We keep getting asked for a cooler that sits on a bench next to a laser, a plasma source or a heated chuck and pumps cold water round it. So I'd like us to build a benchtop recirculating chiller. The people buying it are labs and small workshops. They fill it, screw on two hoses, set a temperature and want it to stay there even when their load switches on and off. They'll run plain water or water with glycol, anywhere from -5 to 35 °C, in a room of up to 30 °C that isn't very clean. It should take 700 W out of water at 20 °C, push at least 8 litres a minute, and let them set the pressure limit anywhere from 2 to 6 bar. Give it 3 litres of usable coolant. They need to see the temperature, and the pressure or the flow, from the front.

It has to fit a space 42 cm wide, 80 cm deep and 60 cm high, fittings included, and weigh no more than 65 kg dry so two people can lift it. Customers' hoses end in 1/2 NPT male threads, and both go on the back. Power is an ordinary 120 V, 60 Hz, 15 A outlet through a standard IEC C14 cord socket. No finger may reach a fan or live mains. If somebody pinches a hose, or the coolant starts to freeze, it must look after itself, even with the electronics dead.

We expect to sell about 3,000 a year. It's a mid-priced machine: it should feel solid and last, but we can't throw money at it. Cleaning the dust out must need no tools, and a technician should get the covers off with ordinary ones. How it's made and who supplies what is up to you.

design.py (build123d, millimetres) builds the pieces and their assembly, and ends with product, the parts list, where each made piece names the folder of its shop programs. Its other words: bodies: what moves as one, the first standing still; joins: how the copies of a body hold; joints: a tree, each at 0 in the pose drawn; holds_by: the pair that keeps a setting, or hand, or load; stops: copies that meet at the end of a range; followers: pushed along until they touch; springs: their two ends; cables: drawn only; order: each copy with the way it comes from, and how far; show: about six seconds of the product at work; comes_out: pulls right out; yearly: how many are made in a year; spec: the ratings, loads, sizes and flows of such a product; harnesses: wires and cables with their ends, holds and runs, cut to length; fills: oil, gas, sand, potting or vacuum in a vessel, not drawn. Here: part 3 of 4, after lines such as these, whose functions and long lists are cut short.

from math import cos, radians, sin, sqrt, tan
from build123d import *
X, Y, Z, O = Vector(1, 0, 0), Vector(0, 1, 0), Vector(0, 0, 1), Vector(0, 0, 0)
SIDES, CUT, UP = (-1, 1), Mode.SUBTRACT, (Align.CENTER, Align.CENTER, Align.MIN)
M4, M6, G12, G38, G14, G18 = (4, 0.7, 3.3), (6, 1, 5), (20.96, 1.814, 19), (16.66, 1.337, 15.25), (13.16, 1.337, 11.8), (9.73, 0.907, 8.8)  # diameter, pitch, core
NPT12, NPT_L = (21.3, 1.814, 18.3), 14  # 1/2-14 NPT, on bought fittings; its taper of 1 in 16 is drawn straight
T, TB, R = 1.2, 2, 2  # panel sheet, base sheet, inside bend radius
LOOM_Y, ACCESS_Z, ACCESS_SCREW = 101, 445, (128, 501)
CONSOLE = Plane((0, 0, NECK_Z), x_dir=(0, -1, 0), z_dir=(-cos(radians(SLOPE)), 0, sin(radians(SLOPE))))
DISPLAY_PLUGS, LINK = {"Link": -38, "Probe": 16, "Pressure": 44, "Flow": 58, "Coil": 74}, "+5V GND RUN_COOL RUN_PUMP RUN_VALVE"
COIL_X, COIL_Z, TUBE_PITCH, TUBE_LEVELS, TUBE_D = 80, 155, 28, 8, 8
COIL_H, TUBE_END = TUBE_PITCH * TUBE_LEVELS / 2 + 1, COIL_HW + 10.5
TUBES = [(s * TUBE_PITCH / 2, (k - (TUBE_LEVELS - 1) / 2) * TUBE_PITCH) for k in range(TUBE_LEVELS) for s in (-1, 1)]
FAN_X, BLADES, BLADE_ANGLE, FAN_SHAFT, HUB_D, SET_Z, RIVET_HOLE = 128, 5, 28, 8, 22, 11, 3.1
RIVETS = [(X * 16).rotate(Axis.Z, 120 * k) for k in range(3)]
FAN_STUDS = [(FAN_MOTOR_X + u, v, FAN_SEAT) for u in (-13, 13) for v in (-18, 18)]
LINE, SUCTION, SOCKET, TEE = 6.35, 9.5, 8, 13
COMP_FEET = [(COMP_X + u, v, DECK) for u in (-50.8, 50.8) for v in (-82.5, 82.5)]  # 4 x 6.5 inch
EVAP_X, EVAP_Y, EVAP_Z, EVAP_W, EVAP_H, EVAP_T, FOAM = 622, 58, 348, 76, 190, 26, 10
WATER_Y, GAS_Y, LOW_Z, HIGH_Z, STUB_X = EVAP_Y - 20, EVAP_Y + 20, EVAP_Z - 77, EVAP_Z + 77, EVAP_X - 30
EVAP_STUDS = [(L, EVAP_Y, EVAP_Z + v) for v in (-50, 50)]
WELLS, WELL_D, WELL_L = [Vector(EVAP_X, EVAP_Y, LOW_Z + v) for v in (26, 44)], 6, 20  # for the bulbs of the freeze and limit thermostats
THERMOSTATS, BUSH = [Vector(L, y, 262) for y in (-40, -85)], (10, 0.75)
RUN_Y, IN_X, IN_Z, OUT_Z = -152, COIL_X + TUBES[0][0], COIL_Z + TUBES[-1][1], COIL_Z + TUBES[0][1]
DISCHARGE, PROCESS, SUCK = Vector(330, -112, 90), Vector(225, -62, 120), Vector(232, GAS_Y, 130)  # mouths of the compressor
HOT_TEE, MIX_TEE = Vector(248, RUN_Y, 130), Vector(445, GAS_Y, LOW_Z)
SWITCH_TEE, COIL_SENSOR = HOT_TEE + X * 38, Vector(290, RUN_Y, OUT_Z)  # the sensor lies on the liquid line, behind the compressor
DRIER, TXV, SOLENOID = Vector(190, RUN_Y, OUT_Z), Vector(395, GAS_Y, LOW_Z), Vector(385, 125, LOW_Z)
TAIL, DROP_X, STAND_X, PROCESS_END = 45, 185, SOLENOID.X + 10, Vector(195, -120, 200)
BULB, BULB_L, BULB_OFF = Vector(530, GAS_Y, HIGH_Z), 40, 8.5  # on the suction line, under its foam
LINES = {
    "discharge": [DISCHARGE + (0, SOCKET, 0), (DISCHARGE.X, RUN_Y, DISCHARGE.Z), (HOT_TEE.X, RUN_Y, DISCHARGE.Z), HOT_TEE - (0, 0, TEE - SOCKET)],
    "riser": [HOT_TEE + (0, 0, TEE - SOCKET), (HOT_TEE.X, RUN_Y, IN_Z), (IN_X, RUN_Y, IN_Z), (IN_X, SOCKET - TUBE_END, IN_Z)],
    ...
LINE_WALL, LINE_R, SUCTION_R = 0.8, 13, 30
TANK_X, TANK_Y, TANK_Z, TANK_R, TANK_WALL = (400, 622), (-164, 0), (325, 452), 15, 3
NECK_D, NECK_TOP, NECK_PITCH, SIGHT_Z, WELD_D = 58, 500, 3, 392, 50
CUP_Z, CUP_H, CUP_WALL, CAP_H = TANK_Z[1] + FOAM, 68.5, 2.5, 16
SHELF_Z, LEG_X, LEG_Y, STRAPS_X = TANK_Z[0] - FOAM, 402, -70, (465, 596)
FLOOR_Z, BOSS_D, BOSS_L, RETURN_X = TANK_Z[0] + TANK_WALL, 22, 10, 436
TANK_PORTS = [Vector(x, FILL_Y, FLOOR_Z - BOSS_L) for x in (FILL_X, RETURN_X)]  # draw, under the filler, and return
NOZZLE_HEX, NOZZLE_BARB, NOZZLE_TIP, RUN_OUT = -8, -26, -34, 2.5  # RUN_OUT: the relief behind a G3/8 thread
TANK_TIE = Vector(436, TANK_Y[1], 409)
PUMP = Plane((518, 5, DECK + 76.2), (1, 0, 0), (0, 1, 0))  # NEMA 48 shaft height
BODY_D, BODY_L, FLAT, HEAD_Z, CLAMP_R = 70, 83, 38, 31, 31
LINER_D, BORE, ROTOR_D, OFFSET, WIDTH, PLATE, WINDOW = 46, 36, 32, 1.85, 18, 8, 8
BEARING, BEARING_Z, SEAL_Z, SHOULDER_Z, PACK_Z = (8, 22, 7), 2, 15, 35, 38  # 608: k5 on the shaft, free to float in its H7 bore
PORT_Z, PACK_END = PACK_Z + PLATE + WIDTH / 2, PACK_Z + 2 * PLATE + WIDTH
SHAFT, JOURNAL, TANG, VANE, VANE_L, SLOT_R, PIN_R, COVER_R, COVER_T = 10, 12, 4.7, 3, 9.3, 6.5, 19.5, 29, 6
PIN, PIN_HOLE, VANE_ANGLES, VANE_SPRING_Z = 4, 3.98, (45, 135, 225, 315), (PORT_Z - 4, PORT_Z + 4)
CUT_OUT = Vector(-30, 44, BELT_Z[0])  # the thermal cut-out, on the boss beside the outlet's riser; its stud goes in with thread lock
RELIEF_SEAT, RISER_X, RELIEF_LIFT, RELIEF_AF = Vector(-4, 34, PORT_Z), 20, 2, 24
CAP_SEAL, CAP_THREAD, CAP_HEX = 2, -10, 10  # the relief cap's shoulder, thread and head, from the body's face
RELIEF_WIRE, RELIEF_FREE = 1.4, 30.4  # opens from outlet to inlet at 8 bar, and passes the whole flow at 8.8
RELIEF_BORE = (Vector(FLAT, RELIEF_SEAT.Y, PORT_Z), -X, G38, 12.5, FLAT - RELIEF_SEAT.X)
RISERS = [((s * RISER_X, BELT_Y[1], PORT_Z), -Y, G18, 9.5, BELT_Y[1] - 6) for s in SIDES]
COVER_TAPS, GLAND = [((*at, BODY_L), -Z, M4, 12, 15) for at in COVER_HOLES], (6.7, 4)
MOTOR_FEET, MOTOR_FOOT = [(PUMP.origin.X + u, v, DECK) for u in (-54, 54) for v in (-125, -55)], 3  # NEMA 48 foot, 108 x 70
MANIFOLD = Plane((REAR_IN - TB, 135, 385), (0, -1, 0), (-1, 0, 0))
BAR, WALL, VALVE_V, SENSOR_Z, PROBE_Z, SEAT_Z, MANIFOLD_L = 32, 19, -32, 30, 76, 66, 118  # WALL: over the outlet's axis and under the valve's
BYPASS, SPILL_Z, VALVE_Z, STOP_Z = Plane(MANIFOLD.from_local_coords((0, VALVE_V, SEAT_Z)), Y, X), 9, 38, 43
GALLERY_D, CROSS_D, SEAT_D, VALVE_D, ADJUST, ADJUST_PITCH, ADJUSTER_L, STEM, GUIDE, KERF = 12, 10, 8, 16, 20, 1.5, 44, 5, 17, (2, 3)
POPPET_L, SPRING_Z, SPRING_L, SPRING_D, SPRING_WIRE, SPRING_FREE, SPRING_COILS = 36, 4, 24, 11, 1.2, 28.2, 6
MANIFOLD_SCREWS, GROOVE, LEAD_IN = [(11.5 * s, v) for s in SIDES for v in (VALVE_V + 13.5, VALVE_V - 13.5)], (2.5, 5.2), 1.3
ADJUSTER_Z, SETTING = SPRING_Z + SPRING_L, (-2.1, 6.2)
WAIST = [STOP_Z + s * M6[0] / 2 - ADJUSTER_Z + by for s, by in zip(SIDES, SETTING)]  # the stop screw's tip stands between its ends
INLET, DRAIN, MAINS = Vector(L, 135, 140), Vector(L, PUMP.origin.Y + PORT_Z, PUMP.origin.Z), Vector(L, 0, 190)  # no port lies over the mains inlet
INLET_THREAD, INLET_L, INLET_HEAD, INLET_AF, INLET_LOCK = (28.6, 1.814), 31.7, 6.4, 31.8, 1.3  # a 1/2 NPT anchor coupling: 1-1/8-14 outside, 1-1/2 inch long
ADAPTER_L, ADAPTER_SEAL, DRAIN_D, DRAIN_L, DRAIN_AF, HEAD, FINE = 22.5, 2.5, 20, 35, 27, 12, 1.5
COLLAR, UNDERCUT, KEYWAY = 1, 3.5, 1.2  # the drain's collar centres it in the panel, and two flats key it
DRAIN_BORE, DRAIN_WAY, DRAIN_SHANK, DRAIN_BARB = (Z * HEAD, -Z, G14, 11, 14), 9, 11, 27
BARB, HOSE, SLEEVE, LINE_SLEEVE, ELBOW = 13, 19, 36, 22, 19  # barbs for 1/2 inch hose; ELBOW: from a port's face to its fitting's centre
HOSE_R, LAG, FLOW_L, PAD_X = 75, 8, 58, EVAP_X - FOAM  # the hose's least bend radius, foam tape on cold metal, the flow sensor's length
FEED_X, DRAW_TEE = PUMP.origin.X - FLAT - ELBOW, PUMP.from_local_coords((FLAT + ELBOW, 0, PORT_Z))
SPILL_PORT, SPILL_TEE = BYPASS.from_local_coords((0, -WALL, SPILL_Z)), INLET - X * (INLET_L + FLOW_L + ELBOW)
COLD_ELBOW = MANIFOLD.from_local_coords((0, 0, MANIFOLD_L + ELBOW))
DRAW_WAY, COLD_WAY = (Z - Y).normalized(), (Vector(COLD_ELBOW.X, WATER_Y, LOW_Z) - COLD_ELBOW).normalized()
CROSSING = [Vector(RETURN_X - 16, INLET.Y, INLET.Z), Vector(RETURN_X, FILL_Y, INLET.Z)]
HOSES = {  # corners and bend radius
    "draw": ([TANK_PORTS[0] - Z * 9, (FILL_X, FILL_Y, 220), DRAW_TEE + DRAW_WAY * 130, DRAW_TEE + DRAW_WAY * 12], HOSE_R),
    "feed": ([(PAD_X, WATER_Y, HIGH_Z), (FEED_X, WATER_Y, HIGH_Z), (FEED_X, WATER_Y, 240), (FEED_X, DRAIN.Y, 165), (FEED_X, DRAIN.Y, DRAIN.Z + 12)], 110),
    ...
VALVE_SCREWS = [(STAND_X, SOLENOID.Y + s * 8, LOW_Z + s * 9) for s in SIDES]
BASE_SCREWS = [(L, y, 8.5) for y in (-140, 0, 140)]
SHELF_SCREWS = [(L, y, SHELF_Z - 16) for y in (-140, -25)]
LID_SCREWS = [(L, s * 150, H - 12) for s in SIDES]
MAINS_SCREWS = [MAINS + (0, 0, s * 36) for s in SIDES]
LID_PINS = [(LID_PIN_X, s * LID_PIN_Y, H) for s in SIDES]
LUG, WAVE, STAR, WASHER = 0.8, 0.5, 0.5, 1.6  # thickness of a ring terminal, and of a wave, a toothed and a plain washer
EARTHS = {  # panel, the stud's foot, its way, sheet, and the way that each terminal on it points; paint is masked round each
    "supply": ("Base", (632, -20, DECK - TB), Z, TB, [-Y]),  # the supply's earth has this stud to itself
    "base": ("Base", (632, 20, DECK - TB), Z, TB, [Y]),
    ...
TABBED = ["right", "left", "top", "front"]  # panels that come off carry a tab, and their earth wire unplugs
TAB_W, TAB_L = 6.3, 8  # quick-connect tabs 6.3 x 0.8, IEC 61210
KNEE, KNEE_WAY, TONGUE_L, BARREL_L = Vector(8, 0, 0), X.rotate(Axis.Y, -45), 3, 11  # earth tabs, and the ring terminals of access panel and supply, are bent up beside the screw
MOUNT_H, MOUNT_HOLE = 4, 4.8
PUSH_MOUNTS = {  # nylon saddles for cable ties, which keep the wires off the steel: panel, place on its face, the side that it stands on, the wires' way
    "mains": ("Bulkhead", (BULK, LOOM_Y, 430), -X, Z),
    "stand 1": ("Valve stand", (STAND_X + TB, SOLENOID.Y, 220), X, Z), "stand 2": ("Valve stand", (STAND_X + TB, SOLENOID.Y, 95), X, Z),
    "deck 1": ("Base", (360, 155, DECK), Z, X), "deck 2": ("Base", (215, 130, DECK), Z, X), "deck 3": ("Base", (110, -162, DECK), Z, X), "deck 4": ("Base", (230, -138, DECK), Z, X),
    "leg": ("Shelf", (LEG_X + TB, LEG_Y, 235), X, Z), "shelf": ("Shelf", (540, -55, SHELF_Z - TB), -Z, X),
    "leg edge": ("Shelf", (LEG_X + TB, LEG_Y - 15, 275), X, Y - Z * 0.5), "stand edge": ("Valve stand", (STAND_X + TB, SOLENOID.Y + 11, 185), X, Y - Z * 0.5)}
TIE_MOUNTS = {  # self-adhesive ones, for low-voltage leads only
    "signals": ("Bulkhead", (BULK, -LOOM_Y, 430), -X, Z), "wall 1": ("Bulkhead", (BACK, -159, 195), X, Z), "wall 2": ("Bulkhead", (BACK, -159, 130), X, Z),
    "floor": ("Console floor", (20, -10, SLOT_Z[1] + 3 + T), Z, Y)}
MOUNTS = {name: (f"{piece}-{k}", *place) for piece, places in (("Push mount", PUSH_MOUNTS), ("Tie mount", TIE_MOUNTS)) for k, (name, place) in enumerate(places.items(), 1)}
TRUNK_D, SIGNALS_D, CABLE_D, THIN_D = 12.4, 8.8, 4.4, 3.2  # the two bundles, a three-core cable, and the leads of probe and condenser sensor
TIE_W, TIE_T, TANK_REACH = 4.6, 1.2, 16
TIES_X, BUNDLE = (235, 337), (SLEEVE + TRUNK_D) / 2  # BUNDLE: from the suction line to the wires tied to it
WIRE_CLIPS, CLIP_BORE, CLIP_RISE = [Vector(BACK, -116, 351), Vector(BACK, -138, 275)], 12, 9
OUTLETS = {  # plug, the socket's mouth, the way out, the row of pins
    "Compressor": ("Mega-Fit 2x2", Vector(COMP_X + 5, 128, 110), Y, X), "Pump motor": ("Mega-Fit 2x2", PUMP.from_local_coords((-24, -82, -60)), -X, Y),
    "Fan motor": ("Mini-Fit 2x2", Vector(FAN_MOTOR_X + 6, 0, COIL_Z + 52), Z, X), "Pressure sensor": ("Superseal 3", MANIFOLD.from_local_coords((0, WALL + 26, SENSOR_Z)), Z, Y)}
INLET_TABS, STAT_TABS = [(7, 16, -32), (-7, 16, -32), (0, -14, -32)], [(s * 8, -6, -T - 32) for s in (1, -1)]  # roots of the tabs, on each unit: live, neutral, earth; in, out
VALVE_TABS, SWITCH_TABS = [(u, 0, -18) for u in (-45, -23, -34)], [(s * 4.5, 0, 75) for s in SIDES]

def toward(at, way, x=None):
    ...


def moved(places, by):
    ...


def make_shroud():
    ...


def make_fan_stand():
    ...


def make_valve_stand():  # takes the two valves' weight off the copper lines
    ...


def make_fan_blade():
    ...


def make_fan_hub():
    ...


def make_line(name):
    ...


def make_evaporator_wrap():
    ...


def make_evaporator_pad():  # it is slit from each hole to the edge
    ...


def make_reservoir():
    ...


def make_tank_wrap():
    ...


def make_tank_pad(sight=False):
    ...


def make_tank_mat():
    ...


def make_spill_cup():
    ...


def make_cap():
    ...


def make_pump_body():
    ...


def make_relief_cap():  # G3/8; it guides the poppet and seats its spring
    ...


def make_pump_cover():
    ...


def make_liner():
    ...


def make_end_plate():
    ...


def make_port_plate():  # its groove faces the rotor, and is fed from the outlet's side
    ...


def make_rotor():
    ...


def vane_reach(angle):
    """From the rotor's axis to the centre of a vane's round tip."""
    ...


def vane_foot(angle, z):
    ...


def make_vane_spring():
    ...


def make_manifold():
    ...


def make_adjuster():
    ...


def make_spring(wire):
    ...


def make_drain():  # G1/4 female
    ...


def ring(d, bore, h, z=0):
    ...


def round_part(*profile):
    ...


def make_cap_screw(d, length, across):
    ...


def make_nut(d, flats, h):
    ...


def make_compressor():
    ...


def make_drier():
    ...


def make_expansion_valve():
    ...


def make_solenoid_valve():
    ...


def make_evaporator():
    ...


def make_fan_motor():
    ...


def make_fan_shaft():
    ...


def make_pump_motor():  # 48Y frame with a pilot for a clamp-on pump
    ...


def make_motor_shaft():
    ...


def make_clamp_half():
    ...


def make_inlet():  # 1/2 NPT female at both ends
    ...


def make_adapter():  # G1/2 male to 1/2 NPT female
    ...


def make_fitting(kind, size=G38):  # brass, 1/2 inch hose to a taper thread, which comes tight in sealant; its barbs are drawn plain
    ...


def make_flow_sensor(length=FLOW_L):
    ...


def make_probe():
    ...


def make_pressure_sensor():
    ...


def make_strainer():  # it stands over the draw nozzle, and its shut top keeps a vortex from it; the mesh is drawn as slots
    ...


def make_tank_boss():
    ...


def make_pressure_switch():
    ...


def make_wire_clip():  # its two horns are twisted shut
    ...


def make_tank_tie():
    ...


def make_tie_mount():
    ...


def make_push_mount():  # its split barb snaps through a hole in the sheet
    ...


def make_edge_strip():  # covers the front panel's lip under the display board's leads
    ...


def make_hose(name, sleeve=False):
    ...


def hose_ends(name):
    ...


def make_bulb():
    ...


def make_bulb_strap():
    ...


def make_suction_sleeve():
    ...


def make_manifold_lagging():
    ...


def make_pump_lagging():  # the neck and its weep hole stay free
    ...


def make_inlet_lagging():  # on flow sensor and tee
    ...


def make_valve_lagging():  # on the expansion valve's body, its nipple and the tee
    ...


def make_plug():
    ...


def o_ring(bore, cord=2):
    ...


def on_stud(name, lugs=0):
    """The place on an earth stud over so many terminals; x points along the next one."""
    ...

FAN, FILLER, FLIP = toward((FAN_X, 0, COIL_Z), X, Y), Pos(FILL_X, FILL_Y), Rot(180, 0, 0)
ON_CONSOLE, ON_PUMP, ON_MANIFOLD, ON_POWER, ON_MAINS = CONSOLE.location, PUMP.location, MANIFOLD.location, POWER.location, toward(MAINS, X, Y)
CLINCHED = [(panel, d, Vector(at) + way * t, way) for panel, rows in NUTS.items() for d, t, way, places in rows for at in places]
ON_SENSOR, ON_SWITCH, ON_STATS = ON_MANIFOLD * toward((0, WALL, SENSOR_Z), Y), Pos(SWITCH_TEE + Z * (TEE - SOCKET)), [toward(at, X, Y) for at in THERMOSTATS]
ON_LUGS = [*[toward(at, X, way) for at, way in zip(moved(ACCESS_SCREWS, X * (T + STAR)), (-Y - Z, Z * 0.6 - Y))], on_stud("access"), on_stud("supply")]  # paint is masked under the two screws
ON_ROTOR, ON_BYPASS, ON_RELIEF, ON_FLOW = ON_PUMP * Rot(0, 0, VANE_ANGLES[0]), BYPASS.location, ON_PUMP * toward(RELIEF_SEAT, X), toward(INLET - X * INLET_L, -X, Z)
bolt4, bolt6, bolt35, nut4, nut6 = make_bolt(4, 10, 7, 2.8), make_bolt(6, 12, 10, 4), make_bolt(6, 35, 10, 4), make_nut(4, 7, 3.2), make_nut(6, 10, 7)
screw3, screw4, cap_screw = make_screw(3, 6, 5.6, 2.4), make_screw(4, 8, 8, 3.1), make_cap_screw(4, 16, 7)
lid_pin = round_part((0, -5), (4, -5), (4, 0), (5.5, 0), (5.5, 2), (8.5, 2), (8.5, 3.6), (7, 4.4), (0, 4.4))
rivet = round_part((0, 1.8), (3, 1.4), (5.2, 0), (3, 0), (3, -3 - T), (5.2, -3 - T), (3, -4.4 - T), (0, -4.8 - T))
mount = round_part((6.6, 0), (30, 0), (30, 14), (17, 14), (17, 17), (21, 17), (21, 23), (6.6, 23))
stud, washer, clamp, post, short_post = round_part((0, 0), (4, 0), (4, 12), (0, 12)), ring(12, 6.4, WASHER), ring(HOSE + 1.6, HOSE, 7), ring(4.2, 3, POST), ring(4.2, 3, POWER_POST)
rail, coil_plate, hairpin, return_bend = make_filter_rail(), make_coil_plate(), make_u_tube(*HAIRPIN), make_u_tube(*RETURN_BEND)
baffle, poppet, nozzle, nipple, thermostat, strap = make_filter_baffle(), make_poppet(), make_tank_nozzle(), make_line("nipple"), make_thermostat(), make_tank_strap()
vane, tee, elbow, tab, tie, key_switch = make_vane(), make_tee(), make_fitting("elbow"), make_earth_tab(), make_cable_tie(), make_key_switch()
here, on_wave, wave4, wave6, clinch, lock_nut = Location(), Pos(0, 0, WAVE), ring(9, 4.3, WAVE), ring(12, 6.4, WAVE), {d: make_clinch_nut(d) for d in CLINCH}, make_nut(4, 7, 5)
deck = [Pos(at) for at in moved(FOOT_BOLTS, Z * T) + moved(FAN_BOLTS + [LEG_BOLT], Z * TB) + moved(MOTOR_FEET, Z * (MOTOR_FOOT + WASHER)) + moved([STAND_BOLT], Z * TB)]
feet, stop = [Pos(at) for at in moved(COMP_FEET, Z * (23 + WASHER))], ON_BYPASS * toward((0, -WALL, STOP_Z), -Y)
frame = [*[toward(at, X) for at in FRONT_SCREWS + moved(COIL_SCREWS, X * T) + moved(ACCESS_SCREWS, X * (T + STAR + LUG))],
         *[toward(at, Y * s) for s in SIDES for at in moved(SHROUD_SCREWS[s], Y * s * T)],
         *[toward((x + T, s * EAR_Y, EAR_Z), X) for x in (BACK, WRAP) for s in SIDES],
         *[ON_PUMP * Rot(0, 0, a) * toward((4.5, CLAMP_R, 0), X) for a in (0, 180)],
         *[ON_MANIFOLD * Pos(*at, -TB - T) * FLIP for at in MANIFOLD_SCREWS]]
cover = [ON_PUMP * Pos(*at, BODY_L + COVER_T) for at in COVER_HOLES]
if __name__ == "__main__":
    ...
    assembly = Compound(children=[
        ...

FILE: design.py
        *[Pos(COIL_X, -TUBE_END, COIL_Z + v) * hairpin for _, v in TUBES[::2]],  # Hairpin
        *[toward((COIL_X + (-1) ** k * TUBE_PITCH / 2, SOCKET - TUBE_END, OUT_Z + (k + 0.5) * TUBE_PITCH), X, Z) * return_bend for k in range(TUBE_LEVELS - 1)],  # Return bend
        Pos(0, 0, COIL_Z) * make_shroud(),  # Shroud-1
        here * make_fan_stand(),  # Fan stand-1
        here * make_fan_motor(),  # Fan motor-1
        FAN * make_fan_shaft(),  # Fan shaft-1
        FAN * make_fan_blade(),  # Fan blade-1
        FAN * Pos(0, 0, T) * make_fan_hub(),  # Fan hub-1
        *[FAN * Pos(at + Z * (3 + T)) * rivet for at in RIVETS],  # Rivet
        FAN * toward((11.2, 0, SET_Z + T), X) * round_part((0, -8), (5, -8), (5, 0), (0, 0)),  # Set screw-1
        *[toward(at, -Z) * lock_nut for at in moved(FAN_STUDS, -Z * TB)],  # Fan nut
        here * make_compressor(),  # Compressor-1
        *[Pos(at) * mount for at in COMP_FEET],  # Compressor mount
        *[Pos(at) * washer for at in moved(COMP_FEET, Z * 23) + moved(MOTOR_FEET, Z * MOTOR_FOOT)],  # Washer
        *[at * on_wave * bolt35 for at in feet],  # Compressor bolt
        here * make_line("discharge"),  # Discharge line-1
        here * make_line("riser"),  # Condenser line-1
        here * make_line("drain"),  # Drier line-1
        here * make_line("liquid"),  # Liquid line-1
        here * nipple,  # Valve nipple-1
        Pos(SWITCH_TEE - MIX_TEE) * nipple,  # Valve nipple-2
        here * make_line("feed"),  # Evaporator line-1
        here * make_line("hot gas"),  # Hot gas line-1
        here * make_line("bypass"),  # Bypass line-1
        here * make_line("process"),  # Process tube-1
        here * make_line("suction"),  # Suction line-1
        Pos(PROCESS_END) * round_part((LINE + 0.1, -7), (8, -7), (8, 1), (0, 1), (0, 0), (LINE + 0.1, 0)),  # Tube cap-1
        Pos(HOT_TEE) * tee,  # Tee-1
        toward(MIX_TEE, X, Z) * tee,  # Tee-2
        toward(SWITCH_TEE, X, Z) * tee,  # Tee-3
        ON_SWITCH * make_pressure_switch(),  # Pressure switch-1
        toward(COIL_SENSOR, X) * ring(11, LINE, 36),  # Condenser sensor-1
        ON_STATS[0] * thermostat,  # Freeze thermostat-1
        ON_STATS[1] * thermostat,  # Limit thermostat-1
        toward(WELLS[0] + X * WELL_L, -X) * Cylinder(WELL_D / 2, WELL_L + FOAM, align=UP),  # Freeze bulb-1
        toward(WELLS[1] + X * WELL_L, -X) * Cylinder(WELL_D / 2, WELL_L + FOAM, align=UP),  # Limit bulb-1
        *[toward(at, X) * make_nut(BUSH[0], 14, 3) for at in THERMOSTATS],  # Thermostat nut
        toward(DRIER, X) * make_drier(),  # Drier-1
        Pos(TXV) * make_expansion_valve(),  # Expansion valve-1
        toward(BULB, X, Y) * make_bulb(),  # Valve bulb-1
        toward(BULB, X, Y) * make_bulb_strap(),  # Bulb strap-1
        Pos(SOLENOID) * make_solenoid_valve(),  # Hot gas valve-1
        here * make_valve_stand(),  # Valve stand-1
        *[toward(at, X) * screw4 for at in moved(VALVE_SCREWS, X * (TB + WAVE))],  # Valve screw
        here * make_evaporator(),  # Evaporator-1
        *[toward(at, X) * nut6 for at in EVAP_STUDS],  # Evaporator nut
        Pos(EVAP_X, EVAP_Y, EVAP_Z) * make_evaporator_wrap(),  # Evaporator wrap-1
        toward((EVAP_X, EVAP_Y, EVAP_Z), -X, Y) * make_evaporator_pad(),  # Evaporator pad-1
        here * make_suction_sleeve(),  # Suction sleeve-1
        toward(MIX_TEE + X * 15, X) * ring(LINE_SLEEVE, LINE, PAD_X - 15 - MIX_TEE.X),  # Line sleeve-1
        Pos(TXV) * make_valve_lagging(),  # Valve lagging-1
        *[toward((x, GAS_Y, HIGH_Z), X, Z) * tie for x in TIES_X],  # Cable tie
        *[toward(at, X, Z) * make_wire_clip() for at in WIRE_CLIPS],  # Wire clip
        *[toward(*place) * make_tie_mount() for _, *place in TIE_MOUNTS.values()],  # Tie mount
        *[toward(*place) * make_push_mount() for _, *place in PUSH_MOUNTS.values()],  # Push mount
        here * make_edge_strip(),  # Edge strip-1
        toward(TANK_TIE, Y) * round_part((0, 0), (16, 0), (16, FOAM), (4, FOAM), (4, 2), (0, 2)),  # Tie boss-1
        toward(TANK_TIE + Y * FOAM, Y, -X) * make_tank_tie(),  # Tank tie-1
        toward(TANK_TIE + Y * (FOAM + 1.6), Y) * screw4,  # Tie screw-1
        here * make_reservoir(),  # Reservoir-1
        *[Pos(at) * make_tank_boss() for at in TANK_PORTS],  # Tank boss
        *[Pos(at) * nozzle for at in TANK_PORTS],  # Tank nozzle
        *[Pos(x, 0, 0) * strap for x in STRAPS_X],  # Tank strap
        here * make_tank_wrap(),  # Tank wrap-1
        Pos(TANK_X[0] - FOAM) * make_tank_pad(),  # Tank front pad-1
        Pos(TANK_X[1]) * make_tank_pad(sight=True),  # Tank rear pad-1

        Pos(0, 0, SHELF_Z) * make_tank_mat(),  # Tank mat-1
        FILLER * Pos(0, 0, CUP_Z) * make_spill_cup(),  # Spill cup-1
        FILLER * Pos(0, 0, FLOOR_Z) * make_strainer(),  # Strainer-1
        FILLER * Pos(0, 0, NECK_TOP + 0.5 - CAP_H) * make_cap(),  # Cap-1
        ON_PUMP * make_pump_motor(),  # Pump motor-1
        ON_ROTOR * make_motor_shaft(),  # Motor shaft-1
        *[ON_PUMP * Rot(0, 0, a) * make_clamp_half() for a in (0, 180)],  # Clamp half
        ON_PUMP * make_pump_body(),  # Pump body-1
        ON_PUMP * toward(CUT_OUT, -Z) * round_part((0, -6), (4, -6), (4, 0), (16, 0), (16, 11), (0, 11)),  # Pump thermostat-1
        ON_PUMP * Pos(0, 0, BODY_L) * make_pump_cover(),  # Pump cover-1
        ON_PUMP * Pos(0, 0, PACK_Z) * make_end_plate(),  # End plate-1
        ON_PUMP * Pos(0, 0, PACK_END - PLATE) * make_port_plate(),  # Port plate-1
        ON_PUMP * Pos(0, 0, PACK_Z + PLATE) * make_liner(),  # Liner-1
        ON_ROTOR * make_rotor(),  # Rotor-1
        *[ON_PUMP * Rot(0, 0, a) * Pos(vane_reach(a), 0, PACK_Z + PLATE + 0.03) * vane for a in VANE_ANGLES],  # Vane
        *[ON_PUMP * toward(vane_foot(a, z), vane_foot(a + 180, 0)) * make_vane_spring() for a, z in zip(VANE_ANGLES, VANE_SPRING_Z)],  # Vane spring
        ON_PUMP * Pos(0, -PIN_R, PACK_Z - 4) * round_part((0, 0), (PIN, 0), (PIN, 36), (0, 36)),  # Liner pin-1
        ON_PUMP * Pos(0, 0, BEARING_Z) * ring(BEARING[1], 12.9, BEARING[2]),  # Bearing outer ring-1
        ON_PUMP * Pos(0, 0, BEARING_Z) * ring(12.5, BEARING[0], BEARING[2]),  # Bearing inner ring-1
        ON_PUMP * ring(24.4, SHAFT + 1, 6, SEAL_Z),  # Seal seat-1
        ON_PUMP * ring(20, SHAFT - 0.3, SHOULDER_Z - SEAL_Z - 6, SEAL_Z + 6),  # Seal head-1
        ON_PUMP * Pos(0, 0, BODY_L - sum(GLAND) / 2) * o_ring(42),  # Cover O-ring-1
        ON_PUMP * Pos(0, 0, PACK_END + 0.8) * o_ring(30),  # Thrust O-ring-1
        *[at * on_wave * cap_screw for at in cover],  # Cover screw
        ON_MANIFOLD * make_manifold(),  # Manifold-1
        *[at * poppet for at in (ON_BYPASS, ON_RELIEF)],  # Poppet
        ON_RELIEF * Pos(0, 0, SPRING_Z) * make_spring(RELIEF_WIRE),  # Relief spring-1
        ON_PUMP * toward(RELIEF_BORE[0], X, Y) * make_relief_cap(),  # Relief cap-1
        *[ON_PUMP * toward(at, Y) * round_part((0, -8), (G18[0], -8), (G18[0], 0), (5, 0), (5, -4), (0, -4)) for at, *_ in RISERS],  # Pipe plug
        ON_PUMP * toward(RELIEF_BORE[0], X) * ring(23.8, 17.3, CAP_SEAL),  # Cap seal-1
        ON_BYPASS * Pos(0, 0, SPRING_Z) * make_spring(SPRING_WIRE),  # Valve spring-1
        ON_BYPASS * Pos(0, 0, ADJUSTER_Z) * make_adjuster(),  # Adjuster-1
        ON_BYPASS * Pos(0, 0, ADJUSTER_Z + sum(GROOVE) / 2) * o_ring(12),  # Adjuster O-ring-1
        stop * on_wave * make_cap_screw(6, 14, 10),  # Stop screw-1
        *[at * ring(20.6, 13.7, 2) for at in (*[ON_MANIFOLD * toward((0, WALL, z), Y) for z in (PROBE_Z, SENSOR_Z)], toward(DRAIN + X * HEAD, X))],  # Bonded seal
        ON_MANIFOLD * toward((0, WALL, PROBE_Z), Y) * make_probe(),  # Temperature probe-1
        ON_SENSOR * make_pressure_sensor(),  # Pressure sensor-1
        toward(SPILL_PORT, -Z) * make_fitting("barb"),  # Hose barb-1
        toward(COLD_ELBOW + X * ELBOW, -X, COLD_WAY) * elbow,  # Elbow-1
        ON_PUMP * toward((-FLAT, 0, PORT_Z), -X, -Y) * elbow,  # Elbow-2
        toward(DRAW_TEE - X * ELBOW, X, DRAW_WAY) * make_fitting("tee"),  # Branch tee-1
        ON_FLOW * Pos(0, 0, FLOW_L) * make_fitting("tee", NPT12),  # Return tee-1
        ON_MANIFOLD * FLIP * ring(28.6, 21.5, ADAPTER_SEAL),  # Outlet seal-1
        ON_MANIFOLD * FLIP * make_adapter(),  # Outlet adapter-1
        ON_FLOW * make_flow_sensor(),  # Flow sensor-1
        toward(INLET, X, Y) * make_inlet(),  # Inlet port-1
        toward(INLET - X * T, -X) * ring(36, 29, INLET_LOCK),  # Inlet washer-1
        toward(INLET - X * (T + INLET_LOCK), -X) * make_nut(INLET_THREAD[0], INLET_AF, 8),  # Inlet nut-1
        toward(DRAIN, X, Y) * make_drain(),  # Drain port-1
        toward(DRAIN - X * T, -X) * make_nut(DRAIN_D, DRAIN_AF, 8),  # Drain nut-1
        toward(DRAIN + X * HEAD, X) * make_plug(),  # Drain plug-1
        here * make_hose("draw"),  # Draw hose-1
        here * make_hose("feed"),  # Feed hose-1
        here * make_hose("cold"),  # Cold hose-1
        here * make_hose("return"),  # Return hose-1
        here * make_hose("spill"),  # Spill hose-1
        here * make_hose("drain"),  # Drain hose-1
        here * make_hose("draw", True),  # Draw sleeve-1
        here * make_hose("feed", True),  # Feed sleeve-1
        here * make_hose("cold", True),  # Cold sleeve-1
        here * make_hose("return", True),  # Return sleeve-1
        here * make_hose("spill", True),  # Spill sleeve-1
        here * make_hose("drain", True),  # Drain sleeve-1
        ON_MANIFOLD * make_manifold_lagging(),  # Manifold lagging-1
        ON_PUMP * make_pump_lagging(),  # Pump lagging-1
        ON_FLOW * make_inlet_lagging(),  # Inlet lagging-1
        *[toward(at + way * 6, way) * clamp for name in HOSES for at, way in hose_ends(name)],  # Hose clamp
        *[at * on_wave * bolt6 for at in deck],  # Deck bolt
        *[at * wave6 for at in (*deck, *feet, stop)],  # Lock washer
        *[at * on_wave * bolt4 for at in frame],  # Frame screw
        *[at * wave4 for at in frame + cover + [toward(at, X) for at in moved(VALVE_SCREWS, X * TB)]],  # Small lock washer
        *[toward(at, way) * clinch[6] for _, d, at, way in CLINCHED if d == 6],  # Deck nut
        *[toward(at, way) * clinch[4] for _, d, at, way in CLINCHED if d == 4],  # Clinch nut
        *[toward(at, X) * screw4 for at in BASE_SCREWS + SHELF_SCREWS + moved(MAINS_SCREWS, X * 3) + moved(LID_SCREWS, X * T)],  # Rear screw
        *[Pos(at) * lid_pin for at in LID_PINS],  # Lid pin
    ])


def some(name, first, last):
    return [f"{name}-{k}" for k in range(first, last + 1)]


def one(*names):
    return [name + "-1" for name in names]


def put(copies, way=None, travel=40, **more):
    return {"put": one(copies) if isinstance(copies, str) and copies[0] != "@" else [copies] if isinstance(copies, str) else copies, **({"from": way, "travel": travel} if way else {}), **more}


NUT_COPIES = [(f"{name}-{k}", panel, way) for name, size in (("Deck nut", 6), ("Clinch nut", 4)) for k, (panel, _, _, way) in enumerate([n for n in CLINCHED if n[1] == size], 1)]


def earthed(*studs, travel=14):
    """The steps that do up these earth studs over their terminals."""
    return [put([f"Earth {part}-{k}"], way, travel) for k, (name, (_, _, way, *_)) in enumerate(EARTHS.items(), 1) if name in studs for part in ("washer", "nut")]


def fitted(panel):
    """The steps that give a panel its clinch nuts, earth studs and earth tab."""
    return [*[put([c], way, 5) for c, on, way in NUT_COPIES if on == panel], *[put([f"Earth stud-{k}"], -way, 14) for k, (on, _, way, *_) in enumerate(EARTHS.values(), 1) if on == panel],
            *[step for k, name in enumerate(TABBED, 1) if EARTHS[name][0] == panel for step in (put([f"Earth tab-{k}"], EARTHS[name][2], 14), *earthed(name))]]


def mounted(panel):
    """The steps that give a panel its tie mounts, once it is welded and coated."""
    return [put([c], side, 10) for c, on, _, side, _ in MOUNTS.values() if on == panel]


def screwed(screw, first, last, *way, shift=0, **more):
    """Lock washers, then their screws."""
    washer = "Lock washer" if screw.endswith("bolt") else "Small lock washer"
    return [put(some(washer, first + shift, last + shift), *way, **more), put(some(screw, first, last), *way, **more)]


def made(name, material, finish, *threads, **more):
    return {name: {"folder": name.lower().replace(" ", "_"), "material": material, "finish": finish, **({"threads": list(threads)} if threads else {}), **more}}


def bought(names, what, finish=None, material=None, grams=None, *threads, **more):
    words = {"bought": what, "finish": finish, "material": material, "grams": grams, "threads": list(threads), **more}
    return {name: {k: v for k, v in words.items() if v} for name in names.split(", ")}


def thread(size, start, end, male=True):
    return {"male": male, "d": size[0], "pitch": size[1], "from": Z * start if isinstance(start, (int, float)) else start, "to": Z * end if isinstance(end, (int, float)) else end}


def cable(d, finish, *points):
    p = [Vector(q) for q in points]
    return {"d": d, "finish": finish, "through": [["frame", q, (b - a).normalized()] for q, a, b in zip(p, p[:1] + p, p[1:] + p[-1:])]}


BLUE, WHITE, BLACK, FOAMED = "#2f68ab paint", "#e6e4e2 paint", "#3a3836 paint", "#3c3a3a plastic"
STEEL, GALVANISED, BRASS, CARBON, NECK = "steel DC01", "galvanised steel DX51D", "brass C360", "graphite", (NECK_D, NECK_PITCH)
LINE_NAMES = dict(zip(LINES, ("Discharge line", "Condenser line", "Drier line", "Liquid line", "Valve nipple", "Evaporator line", "Hot gas line", "Bypass line", "Process tube", "Suction line")))
HOSE_ENDS = {"Draw": ("Tank nozzle-1", "Branch tee-1"), "Feed": ("Evaporator-1", "Elbow-2"), "Cold": ("Elbow-1", "Evaporator-1"), "Return": ("Return tee-1", "Tank nozzle-2"),
             "Spill": ("Return tee-1", "Hose barb-1"), "Drain": ("Branch tee-1", "Drain port-1")}
LAGGED = {"Manifold": "Manifold-1", "Pump": "Pump body-1", "Inlet": "Flow sensor-1", "Valve": "Expansion valve-1"}
STATS = {"Freeze": "capillary freeze thermostat -15 to 5 C, set at 3 C for water, 120 V 16 A", "Limit": "capillary limit thermostat, opens at 70 C, 120 V 16 A"}
CIRCUITS = [  # each is joined to the next
    [*one("Compressor", "Discharge line", "Tee", "Condenser line"), *[c for k in range(TUBE_LEVELS, 1, -1) for c in (f"Hairpin-{k}", f"Return bend-{k - 1}")],
     *one("Hairpin", "Drier line", "Drier", "Liquid line", "Expansion valve", "Valve nipple"), "Tee-2", *one("Evaporator line", "Evaporator", "Suction line", "Compressor", "Process tube", "Tube cap")],
    ["Tee-1", "Valve nipple-2", "Tee-3", *one("Hot gas line", "Hot gas valve", "Bypass line"), "Tee-2"], ["Tee-3", "Pressure switch-1"]]
TURNS = [360 * by / ADJUST_PITCH for by in SETTING]
OUT, PUMP_AT, MANIFOLD_AT, VALVE_AT = CONSOLE.z_dir, PUMP.from_local_coords, MANIFOLD.from_local_coords, BYPASS.from_local_coords
RELIEF_AT = PUMP_AT(RELIEF_SEAT)


# Wiring: mains runs through the left loom and along the suction line, the sensors' leads through the right loom
def plug(unit):
    kind, at, out, row = OUTLETS[unit]
    return {"on": unit + "-1", "by": kind, "at": at, "out": out, "row": row}


def spades(unit, place, way, roots):
    """Fully insulated receptacles on a unit's tabs."""
    pins = [(place * Pos(at)).position + way * TAB_L for at in roots]
    return {"on": unit + "-1", "by": "spade 6.3", "at": sum(pins, O) / len(pins), "out": way, "pins": {str(k): at for k, at in enumerate(pins, 1)}}


def lead(unit, at, out):
    return {"on": unit + "-1", "by": "lead", "at": at, "out": out}


def past_knee(seat, length):
    return {"at": seat.from_local_coords(KNEE + KNEE_WAY * length), "out": seat.from_local_coords(KNEE_WAY) - seat.origin}


def bent_ring(k, on):
    return {"on": on, "drawn": f"Earth terminal-{k}", "after": f"Earth terminal-{k}", "by": "ring M4", **past_knee(Plane(ON_LUGS[k - 1]), TONGUE_L + BARREL_L)}


def earth(name, lugs=0, **more):
    """A ring terminal on this earth stud, or a receptacle on its tab."""
    seat = Plane(on_stud(name, lugs))
    if name in TABBED:
        return {"on": f"Earth tab-{TABBED.index(name) + 1}", "by": "spade 6.3", **past_knee(seat, TONGUE_L + TAB_L), "row": seat.y_dir}
    return {"on": f"Earth stud-{list(EARTHS).index(name) + 1}", "by": "ring M4", "at": seat.origin, "out": seat.x_dir, "row": seat.z_dir, **more}


def tied(bundles):
    """Cable ties on these mounts, round bundles so thick."""
    return {name: {"tie": copy, "at": Vector(at) + side * (MOUNT_H + bundles[name] / 2), "along": along} for name, (copy, _, at, side, along) in MOUNTS.items() if name in bundles}


def run(*via, **more):
    return {"via": list(via), **more}


def sensor_pins(name):
    return zip("123", ("+5V", "GND", name.upper() + "_IN"), ("red", "black", "yellow"))


def earth_lead(name, after, start, end, *way):
    return {"name": name + " earth", "after": after, "ends": {"chassis": start, "far": end}, "runs": [run("chassis", *way, "far")], "wires": [["PE", "chassis.1", "far.1", AWG14 + EARTH]]}


AWG14, AWG16, AWG18, EARTH, TIES, LOOM = "AWG14 600 V ", "AWG16 600 V ", "AWG18 600 V ", "green-yellow", "white ties", "conduit 16"  # UL 1015, 105 C
AMPS = {"compressor": 6.3, "pump": 3.7, "fan": 0.5, "valve": 0.15, "supply": 10.65}
LOW_WAY = (CROSSING[1] - CROSSING[0]).normalized()
MAINS_HARNESS = {
    "name": "Mains", "after": "Inlet lagging-1",
    "ends": {
        **{name: {"board": "Power board-1", "ref": ref} for name, ref in (("supply", "J1"), ("neutrals", "J2"), ("loads", "J3"))},
        "compressor": plug("Compressor"), "pump": plug("Pump motor"), "fan": plug("Fan motor"),
        "inlet": spades("Mains inlet", ON_MAINS, -X, INLET_TABS[:2]), "valve": spades("Hot gas valve", Pos(SOLENOID), -Z, VALVE_TABS), "switch": spades("Pressure switch", ON_SWITCH, Z, SWITCH_TABS),
        "freeze": spades("Freeze thermostat", ON_STATS[0], -X, STAT_TABS), "limit": spades("Limit thermostat", ON_STATS[1], -X, STAT_TABS),
        "pe front": earth("stand"), "pe pump": earth("pump"), "pe valve": earth("pump", 1), "pe compressor": earth("motors"), "pe fan": earth("motors", 1),
        "pe bulkhead": earth("bulkhead"), "pe on": earth("bulkhead", 1), "pe access": bent_ring(3, earth("access")["on"])},
    "holds": {
        **tied({"mains": 13, "stand 1": TRUNK_D, "stand 2": 10, "deck 1": 8, "deck 2": 6.5, "leg": 9, "shelf": 8.5, "leg edge": 7, "stand edge": 6.5}),
        **{f"tie {k}": {"by": f"Cable tie-{k}", "at": (x + TIE_W / 2, GAS_Y + BUNDLE, HIGH_Z), "along": X} for k, x in enumerate(TIES_X, 1)},
        "hose": {"tie": "Return sleeve-1", "at": CROSSING[0] + LOW_WAY * 115 + Z * (SLEEVE / 2 + 6), "along": LOW_WAY},
        "drop 1": {"tie": "Suction sleeve-1", "at": (DROP_X, GAS_Y + SLEEVE / 2 + 3.5, SUCK.Z + SUCTION_R), "along": Z},
        "drop 2": {"tie": "Suction sleeve-1", "at": (DROP_X + SLEEVE / 2 + 3.5, GAS_Y, 225), "along": Z},
        "notch": {"at": (42, LOOM_Y, 499.5), "along": (1, 0.1, -0.2)}, "slit": {"at": (74, 108, 485), "along": (1, 0.3, -0.7)}, "loom": {"at": (131, 114, 445), "along": (1, -0.1, -0.45)}},
    "runs": [  # the wires to the power board hang in a loop, so that the access panel can be drawn out and laid back
        run("neutrals", 122, (32, 56, 415), (33, 80, 394), "mains"),
        run("supply", 131, (33, 38, 412), (33, 70, 390), "mains"),
        run("loads", 149, (33, 16, 412), (34, 60, 386), "mains"),
        run("pe bulkhead", 66, (38, 115, 402), "mains"),
        run("pe on", 85, (40, 140, 394), (38, 112, 396), "mains"),
        run("mains", 84, (25, LOOM_Y, 468), (25, LOOM_Y, 492), "notch", cover=TIES),
        run("notch", 36.5, "slit", 71, "loom", cover=LOOM),
        run("slit", 200, (98, 88, 478), (118, 64, 475), (80, 24, 476), (62, -14, 474), "pe access"),
        run("loom", 110, (185, 108, 428), "tie 1", 102.5, (288, 103, 424), "tie 2", 250, (373, 110, 414), (398, 122, 382), (412, 140, 340), (410, 132, 275), "stand 1", 126, "stand 2", cover=TIES),
        run("stand 2", 108, (405, 148, 58), (390, 157, 34), "deck 1", cover="sleeve"),  # the branches among the machines are sleeved
        run("stand 1", 40, "stand edge", 125, (392, 162, 176), (364, 156, 184), (352, 134, 206), "valve", cover="sleeve"),
        run("stand 2", 110, (412, 145, 50), (428, 160, 28), "pe front"),
        run("stand 2", 110, (414, 132, 50), (440, 138, 28), "pe pump"),
        run("stand 2", 110, (414, 116, 50), (440, 110, 28), "pe valve"),
        run("deck 1", 130, (325, 158, 45), (307, 164, 85), "compressor", cover="sleeve"),  # slack for the compressor's shaking on its grommets
        run("compressor", 120, (312, 168, 85), (322, 166, 40), "pe compressor"),
        run("deck 2", 68, "pe fan"),
        run("deck 1", 149, (290, 140, 28), "deck 2", 150, (190, 124, 50), (186, 108, 110), "drop 1", 75, (201, 94, 192), "drop 2", 120, (208, 60, 256), (205, 22, 258), "fan", cover="sleeve"),
        run("stand 1", 138, (412, 105, 182), (420, 60, 167), "hose", 142, (424, -40, 172), (414, -66, 200), "leg", 155, (430, -68, 260), (495, -60, 286), "shelf", cover="sleeve"),
        run("hose", 115, (434, -25, 174), (455, -52, 180), "pump"),
        run("leg", 46, "leg edge", 190, (398, -120, 286), (325, -150, 280), (291, -152, 256), "switch", cover="sleeve"),
        run("shelf", 92, (568, -48, 288), (578, -42, 262), "freeze", cover="sleeve"),
        run("shelf", 96, (568, -66, 288), (578, -80, 262), "limit", cover="sleeve"),
        run("shelf", 147, (568, -36, 288), (570, -16, 245), (582, -4, 214), "inlet", cover="sleeve")],
    "wires": [
        ["L", "inlet.1", "supply.2", AWG14 + "black", AMPS["supply"]], ["N", "inlet.2", "supply.1", AWG14 + "white", AMPS["supply"]],
        *[[net, a, b, AWG16 + colour, AMPS["compressor"]] for net, a, b, colour in (  # the compressor's live runs through its three cut-outs
            ("COOL", "loads.1", "freeze.1", "red"), ("COOL_1", "freeze.2", "limit.1", "red"), ("COOL_2", "limit.2", "switch.1", "orange"), ("COOL_3", "switch.2", "compressor.1", "brown"), ("N", "neutrals.4", "compressor.2", "white"))],
        ["PUMP", "loads.3", "pump.1", AWG16 + "black", AMPS["pump"]], ["N", "neutrals.2", "pump.2", AWG16 + "white", AMPS["pump"]],
        ["COOL", "loads.2", "fan.1", AWG18 + "red", AMPS["fan"]], ["N", "neutrals.3", "fan.2", AWG18 + "white", AMPS["fan"]],
        ["COIL", "loads.4", "valve.1", AWG18 + "blue", AMPS["valve"]], ["N", "neutrals.1", "valve.2", AWG18 + "white", AMPS["valve"]],
        *[["PE", f"pe {unit}.1", unit + ".3", size + EARTH] for unit, size in (("compressor", AWG16), ("pump", AWG16), ("fan", AWG18), ("valve", AWG18))],
        ["PE", "pe front.1", "pe bulkhead.1", AWG14 + EARTH], ["PE", "pe on.1", "pe access.1", AWG14 + EARTH]]}

THREE_CORE = {"J3": "pressure", "J4": "flow"}
SENSOR_HARNESS = {
    "name": "Sensors", "after": "Inlet lagging-1",
    "ends": {
        **{ref: {"board": "Display board-1", "ref": ref, "keyed": "a flag label with the socket's number"} for ref in ("J2", "J3", "J4", "J5")},
        **{ref + " strip": {"by": "strip", "at": (0, -DISPLAY_PLUGS[name.title()], 396), "along": (1, 0, -0.3)} for ref, name in THREE_CORE.items()},
        "probe": lead("Temperature probe", MANIFOLD_AT((0, WALL + 76, PROBE_Z)), Z), "pressure": plug("Pressure sensor"),
        "flow": lead("Flow sensor", (ON_FLOW * Pos(18, 0, 30)).position, Z), "coil": lead("Condenser sensor", COIL_SENSOR + (6, 0, -5.5), -Z)},
    "holds": {
        **tied({"signals": 9, "wall 1": THIN_D, "wall 2": THIN_D, "deck 3": THIN_D, "deck 4": THIN_D}),
        "tank": {"by": "Tank tie-1", "at": TANK_TIE + (-TANK_REACH, FOAM + 2 + SIGNALS_D / 2, 0), "along": Z},
        "stem": {"tie": "Temperature probe-1", "at": MANIFOLD_AT((0, WALL + 48, PROBE_Z + (9 + THIN_D) / 2)), "along": Z},
        **{f"line {k}": {"tie": "Line sleeve-1", "at": (x, GAS_Y + (LINE_SLEEVE + CABLE_D) / 2, LOW_Z), "along": X} for k, x in enumerate((495, 565), 1)},
        **{f"clip {k}": {"by": f"Wire clip-{k}", "at": at + X * (CLIP_RISE - (CLIP_BORE - THIN_D) / 2), "along": WIRE_CLIPS[0] - WIRE_CLIPS[1]} for k, at in enumerate(WIRE_CLIPS, 1)},  # they keep the lead off the fan; the ties below take any pull
        "notch": {"at": (42, -LOOM_Y, 499), "along": X}, "loom": {"at": (166, -92, 452), "along": (1, 0.5, -0.4)}, "fork": {"at": (458, 88, 385), "along": (0.6, 0.6, 0.4)}},
    "runs": [  # the loops at the display board let the front stand off while it is plugged
        run("J2", 160, (-20, -17, 400), (-2, -28, 393), (15, -55, 383), (32, -92, 392), "signals"),
        run("J3", 33, "J3 strip", 110, (24, -62, 384), (34, -94, 394), "signals"),
        run("J4", 33, "J4 strip", 105, (22, -72, 382), (34, -97, 392), "signals"),
        run("J5", 130, (-18, -78, 400), (-2, -96, 396), (16, -122, 394), (33, -112, 400), "signals"),
        run("signals", 85, (24, -LOOM_Y, 466), (24, -LOOM_Y, 490), "notch", cover=TIES),
        run("notch", 140, (65, -106, 497), (117, -107, 480), "loom", cover=LOOM),
        run("loom", 305, (241, -43, 445), (307, -26, 450), (357, -16, 452), (399, 14, 444), "tank", 108, (426, 28, 378), (440, 58, 375), "fork", cover=TIES),
        run("fork", 218, (490, 101, 418), (515, 103, 434), (562, 106, 446), (596, 118, 470), (614, 130, 474), "pressure"),
        run("fork", 148, (482, 110, 398), (508, 131, 416), (550, 138, 422), "stem", 115, (558, 135, 474), (548, 135, 496), (562, 135, 510), (576, 135, 496), "probe"),
        run("fork", 150, (472, 104, 378), (470, 104, 325), (472, 96, 287), "line 1", 71, "line 2", 145, (590, 100, 252), (597, 118, 218), (594, 134, 190), "flow"),
        run("loom", 170, (160, -90, 428), (118, -101, 396), (72, -113, 376), "clip 1", 81, (55, -127, 313), "clip 2", 86, "wall 1", 66, "wall 2", 145, (54, -160, 70), (80, -163, 32),
            "deck 3", 124, "deck 4", 81, (280, -148, 32), "coil", cover="twisted")],
    "wires": [[net, f"{ref}.{k}", f"{far}.{k}", "AWG22 " + colour, 0.01]
              for ref, name, far in (("J5", "coil", "coil"), *[(ref, name, ref + " strip") for ref, name in THREE_CORE.items()]) for k, net, colour in sensor_pins(name)],
    "cables": [
        {"kind": "2x0.14 black cable", "d": THIN_D, "from": "J2", "to": "probe", "cores": [["PROBE", "1", "1", "white", 0.001], ["GND", "2", "2", "black", 0.001]]},
        *[{"kind": "3x0.34 grey cable", "d": CABLE_D, "from": ref + " strip", "to": name, "cores": [[net, k, k, colour, 0.01] for k, net, colour in sensor_pins(name)]} for ref, name in THREE_CORE.items()]]}

LINK_HARNESS = {
    "name": "Link", "after": "@knob",
    "ends": {"display": {"board": "Display board-1", "ref": "J1"}, "power": {"board": "Power board-1", "ref": "J4"}},
    "holds": tied({"floor": 5}),
    "runs": [run("display", 94, (-8, 38, 400), (16, 25, 390), "floor", cover="grey sleeve"),
             run("floor", 162, (20, -30, 380), (20, -46, 392), (20, -55, 412), (16, -58, 476), (18, -58, 493), "power", cover="grey sleeve", dressed=True)],
    "wires": [[net, f"power.{k}", f"display.{k}", "AWG24 " + colour, 0.4 if k < 3 else 0.02] for k, (net, colour) in enumerate(zip(LINK.split(), ("red", "black", "orange", "yellow", "violet")), 1)]}

EARTH_LEADS = [  # those to a tab are long enough to plug while the panel is held off
    earth_lead("Supply", "Earth terminal-4", bent_ring(4, earth("supply")["on"]), {**spades("Mains inlet", ON_MAINS, -X, INLET_TABS[2:]), "by": "flag 6.3", "exit": -Z, "after": "@rear"}, 160, (630, -50, 55), (622, -30, 100), (616, -4, 140)),
    earth_lead("Rear", "Drain sleeve-1", earth("base"), earth("rear", after="@rear"), 80, (640, 58, 40)),
    earth_lead("Top", "@rear", earth("rim"), earth("top"), 230, (640, 100, 472), (590, 65, 480), (575, 70, 510), (610, 90, 523)),
    earth_lead("Front", "Inlet lagging-1", earth("console"), earth("front"), 125, (38, 124, 440), (20, 124, 436), (14, 150, 428), (10, 166, 410)),
    earth_lead("Right", "Earth terminal-1", bent_ring(1, "Toothed washer-1"), earth("right"), 170, (76, -134, 476), (92, -114, 456), (116, -106, 443), (141, -126, 455), (130, -144, 480)),
    earth_lead("Left", "Earth terminal-2", bent_ring(2, "Toothed washer-2"), earth("left"), 212, (108, 103, 508), (151, 98, 506), (176, 118, 496), (150, 138, 476))]

CAPILLARIES = [
    *[cable(1.2, "copper", at + (-20, 0, 18), at + (-45, 10, 22), (596, 12, 284), (592, 36, well.Z), well - X * 28, well - X * FOAM) for at, well in zip(THERMOSTATS, WELLS)],  # the thermostats'
    cable(1.6, "copper", TXV + Z * 33, TXV + (5, -5, 75), (430, GAS_Y, 402), (490, 84, 405), BULB + (-20, 12, -4), BULB + Y * BULB_OFF)]  # the expansion valve's

CUT_OUT_LEAD = cable(5, "black rubber", *[PUMP_AT(at) for at in (  # from the motor's terminal box, round the pump's neck
    (-12, -78, -35), (-14, -80, -18), (-36, -66, 4), (-62, -30, 8), (-66, 10, 4), (-50, 38, 2), (-36, 44, 12), CUT_OUT - Z * 11)])

product = {
    "name": "Benchtop recirculating chiller",
    "yearly": 3000,
    "pieces": {
        **{k: v for name in ("Base", "Front panel", "Console", "Console floor", "Bulkhead", "Filter rail", "Filter baffle") for k, v in made(name, STEEL, BLUE).items()},
        **{k: v for name in ("Access panel", "Right panel", "Left panel", "Rear panel", "Manifold channel", "Top", "Lid catch") for k, v in made(name, STEEL, WHITE).items()},
        **{k: v for name in ("Coil plate", "Shroud", "Fan stand") for k, v in made(name, STEEL, BLACK).items()},
        **{k: v for name in ("Hairpin", "Return bend", *LINE_NAMES.values()) for k, v in made(name, "copper", "copper").items()},
        **{k: v for name in ("Tank wrap", "Tank front pad", "Tank rear pad", "Tank mat", "Evaporator wrap", "Evaporator pad") for k, v in made(name, "foam", FOAMED).items()},
        **{k: v for name in ("Liner", "End plate", "Port plate", "Vane") for k, v in made(name, CARBON, "#303030 plastic").items()},

        **made("Shelf", GALVANISED, "zinc steel"), **made("Valve stand", GALVANISED, "zinc steel"),
        **made("Overlay", "PET", "#f0f0ea plastic"),
        **made("Small window", "acrylic", "#6fcf9a clear"), **made("Large window", "acrylic", "#6fcf9a clear"),
        **made("Knob", "ABS", "#ecebe8 plastic"),
        **made("Display board", "FR4", "green"), **made("Power board", "FR4", "green"),
        **made("Fin pack", "aluminium 3003-H14", "aluminium"),
        **made("Fan blade", "aluminium 5052-H32", "aluminium"),
        **made("Fan hub", "aluminium 6061-T6", "aluminium"),
        **made("Reservoir", "HDPE", "#e8e6dc plastic"),
        **made("Spill cup", "HDPE", "#1e1c1c plastic", thread(NECK, NECK_TOP - CUP_Z - CAP_H, NECK_TOP - CUP_Z)),
        **made("Cap", "PP", "#2a2828 plastic", thread(NECK, 0, CAP_H - 0.5, False)),
        **made("Pump body", "brass CW617N", "brass"), **made("Pump cover", BRASS, "brass"),
        **made("Rotor", "stainless steel 303", "stainless steel"),
        **made("Manifold", BRASS, "brass", thread((ADJUST, ADJUST_PITCH), Y * VALVE_V, (0, VALVE_V, SEAT_Z - VALVE_Z - 2.5), False)),
        **made("Relief cap", BRASS, "brass", thread(G38, CAP_SEAL - RUN_OUT, CAP_THREAD)), **made("Tank nozzle", BRASS, "brass", thread(G38, RUN_OUT, BOSS_L)),
        **made("Adjuster", BRASS, "brass", thread((ADJUST, ADJUST_PITCH), WAIST[1], ADJUSTER_L)),
        **made("Poppet", "stainless steel 303", "stainless steel"),
        **{k: v for name in ("Valve spring", "Relief spring", "Vane spring") for k, v in made(name, "stainless steel 304", "stainless steel").items()},
        **made("Drain port", BRASS, "brass", thread((DRAIN_D, FINE), -UNDERCUT, -DRAIN_SHANK)),
        **bought("Compressor", "hermetic compressor 1/4 hp R-134a 120 V 480 W with start relay and overload protector, Mega-Fit socket", BLACK, "steel", 10500),
        **bought("Compressor mount", "compressor grommet with steel sleeve", "black rubber", "rubber", 15),
        **bought("Evaporator", "brazed plate heat exchanger 76 x 190, 10 plates, 1 kW, with two sensor wells", "stainless steel", "stainless steel 316", 1100, *[thread((6, 1), Vector(p) - X * T, Vector(p) + X * (10 - T)) for p in EVAP_STUDS]),
        **bought("Drier", "copper filter-drier 15 g, 1/4 inch", "copper", "copper", 50),
        **bought("Tee", "copper tee 1/4 inch", "copper", "copper", 6), **bought("Tube cap", "copper cap 1/4 inch", "copper", "copper"),
        **bought("Expansion valve, Valve bulb", "thermostatic expansion valve R-134a 1 kW with bulb", "brass", "brass"),
        **bought("Hot gas valve", "solenoid valve 1/4 inch, normally closed, coil 120 V 8 W with 6.3 mm tabs", "brass", "brass", 250, *[thread(M4, p, p - X * 7, False) for p in moved(VALVE_SCREWS, -SOLENOID)]),
        **bought("Fan motor", "fan motor 120 V 16 W 1550 rpm, thermally protected, Mini-Fit socket", BLACK, "steel", 1200, *[thread(M4, p, Vector(p) - Z * 9) for p in FAN_STUDS]),
        **bought("Fan shaft", "fan motor 120 V 16 W 1550 rpm, thermally protected, Mini-Fit socket", "steel", "steel", 35),
        **bought("Pump motor", "capacitor-run pump motor 48Y 120 V 250 W 3.7 A 1725 rpm, thermally protected, Mega-Fit socket, 2-pole socket for a cut-out", BLACK, "steel", 6500),
        **bought("Motor shaft", "capacitor-run pump motor 48Y 120 V 250 W 3.7 A 1725 rpm, thermally protected, Mega-Fit socket, 2-pole socket for a cut-out", "steel", "steel", 55),
        **bought("Pump thermostat", "sealed thermal cut-out disc, opens at 70 C, 120 V 16 A, M4 stud, with a two-core lead and plug", "black plastic", "brass", 12, thread(M4, 0, -6)),
        **bought("Clamp half", "two-piece V-band clamp 48 mm", "stainless steel", "stainless steel 304", None, thread(M4, (0.5, -CLAMP_R, 0), (4.5, -CLAMP_R, 0), False)),
        **bought("Bearing outer ring, Bearing inner ring", "BEARING 608"),
        **bought("Seal seat, Seal head", "mechanical shaft seal 10 x 24, carbon on ceramic, EPDM, 10 bar", "black rubber", "rubber EPDM", 8),
        **bought("Cover O-ring", "ORING 42x2", material="rubber EPDM"), **bought("Thrust O-ring", "ORING 30x2", material="rubber EPDM"), **bought("Adjuster O-ring", "ORING 12x2", material="rubber EPDM"),
        **bought("Elbow", "hose elbow R3/8 x 1/2 inch", "brass", "brass", 70, thread(G38, 0, -10)),
        **bought("Branch tee", "hose tee R3/8 x 1/2 x 1/2 inch", "brass", "brass", 80, thread(G38, 0, -10)), **bought("Return tee", "hose tee 1/2 NPT x 1/2 x 1/2 inch", "brass", "brass", 95, thread(NPT12, 0, -10)),
        **bought("Hose barb", "hose barb R3/8 x 1/2 inch", "brass", "brass", 35, thread(G38, 0, -10)),
        **bought("Drain plug", "hexagon plug G1/4", "brass", "brass", 20, thread(G14, 0, -9)), **bought("Pipe plug", "socket pipe plug DIN 906 R1/8", "brass", "brass", 4, thread(G18, 0, -8)),
        **bought("Tank boss", "spin-weld boss with G3/8 thread", "#e8e6dc plastic", "HDPE", 3, thread(G38, 0, BOSS_L, False)),
        **bought("Tie boss", "blind spin-weld boss with M4 insert", "#e8e6dc plastic", "HDPE", 3, thread(M4, 2, FOAM, False)),
        **bought("Tank strap", "stainless band 8 x 0.4 with buckle", "stainless steel", "stainless steel 304", 16, flexible=True),
        **bought("Pressure switch", "sealed high-pressure cut-out switch, opens at 19 bar, 120 V 1/2 hp, 1/4 inch braze stub", "black plastic", "brass", 45),
        **{k: v for name, what in STATS.items() for k, v in {**bought(name + " thermostat", what, "zinc steel", "steel", 70, thread(BUSH, 0, 8 - T)), **bought(name + " bulb", what, "copper", "copper", 5)}.items()},
        **bought("Thermostat nut", "panel nut M10 x 0.75", "brass", "brass", 2, thread(BUSH, 0, 3, False)),
        **bought("Condenser sensor", "temperature sensor 5 V, bound on with self-fusing rubber tape", "black rubber", "rubber", 4, flexible=True),
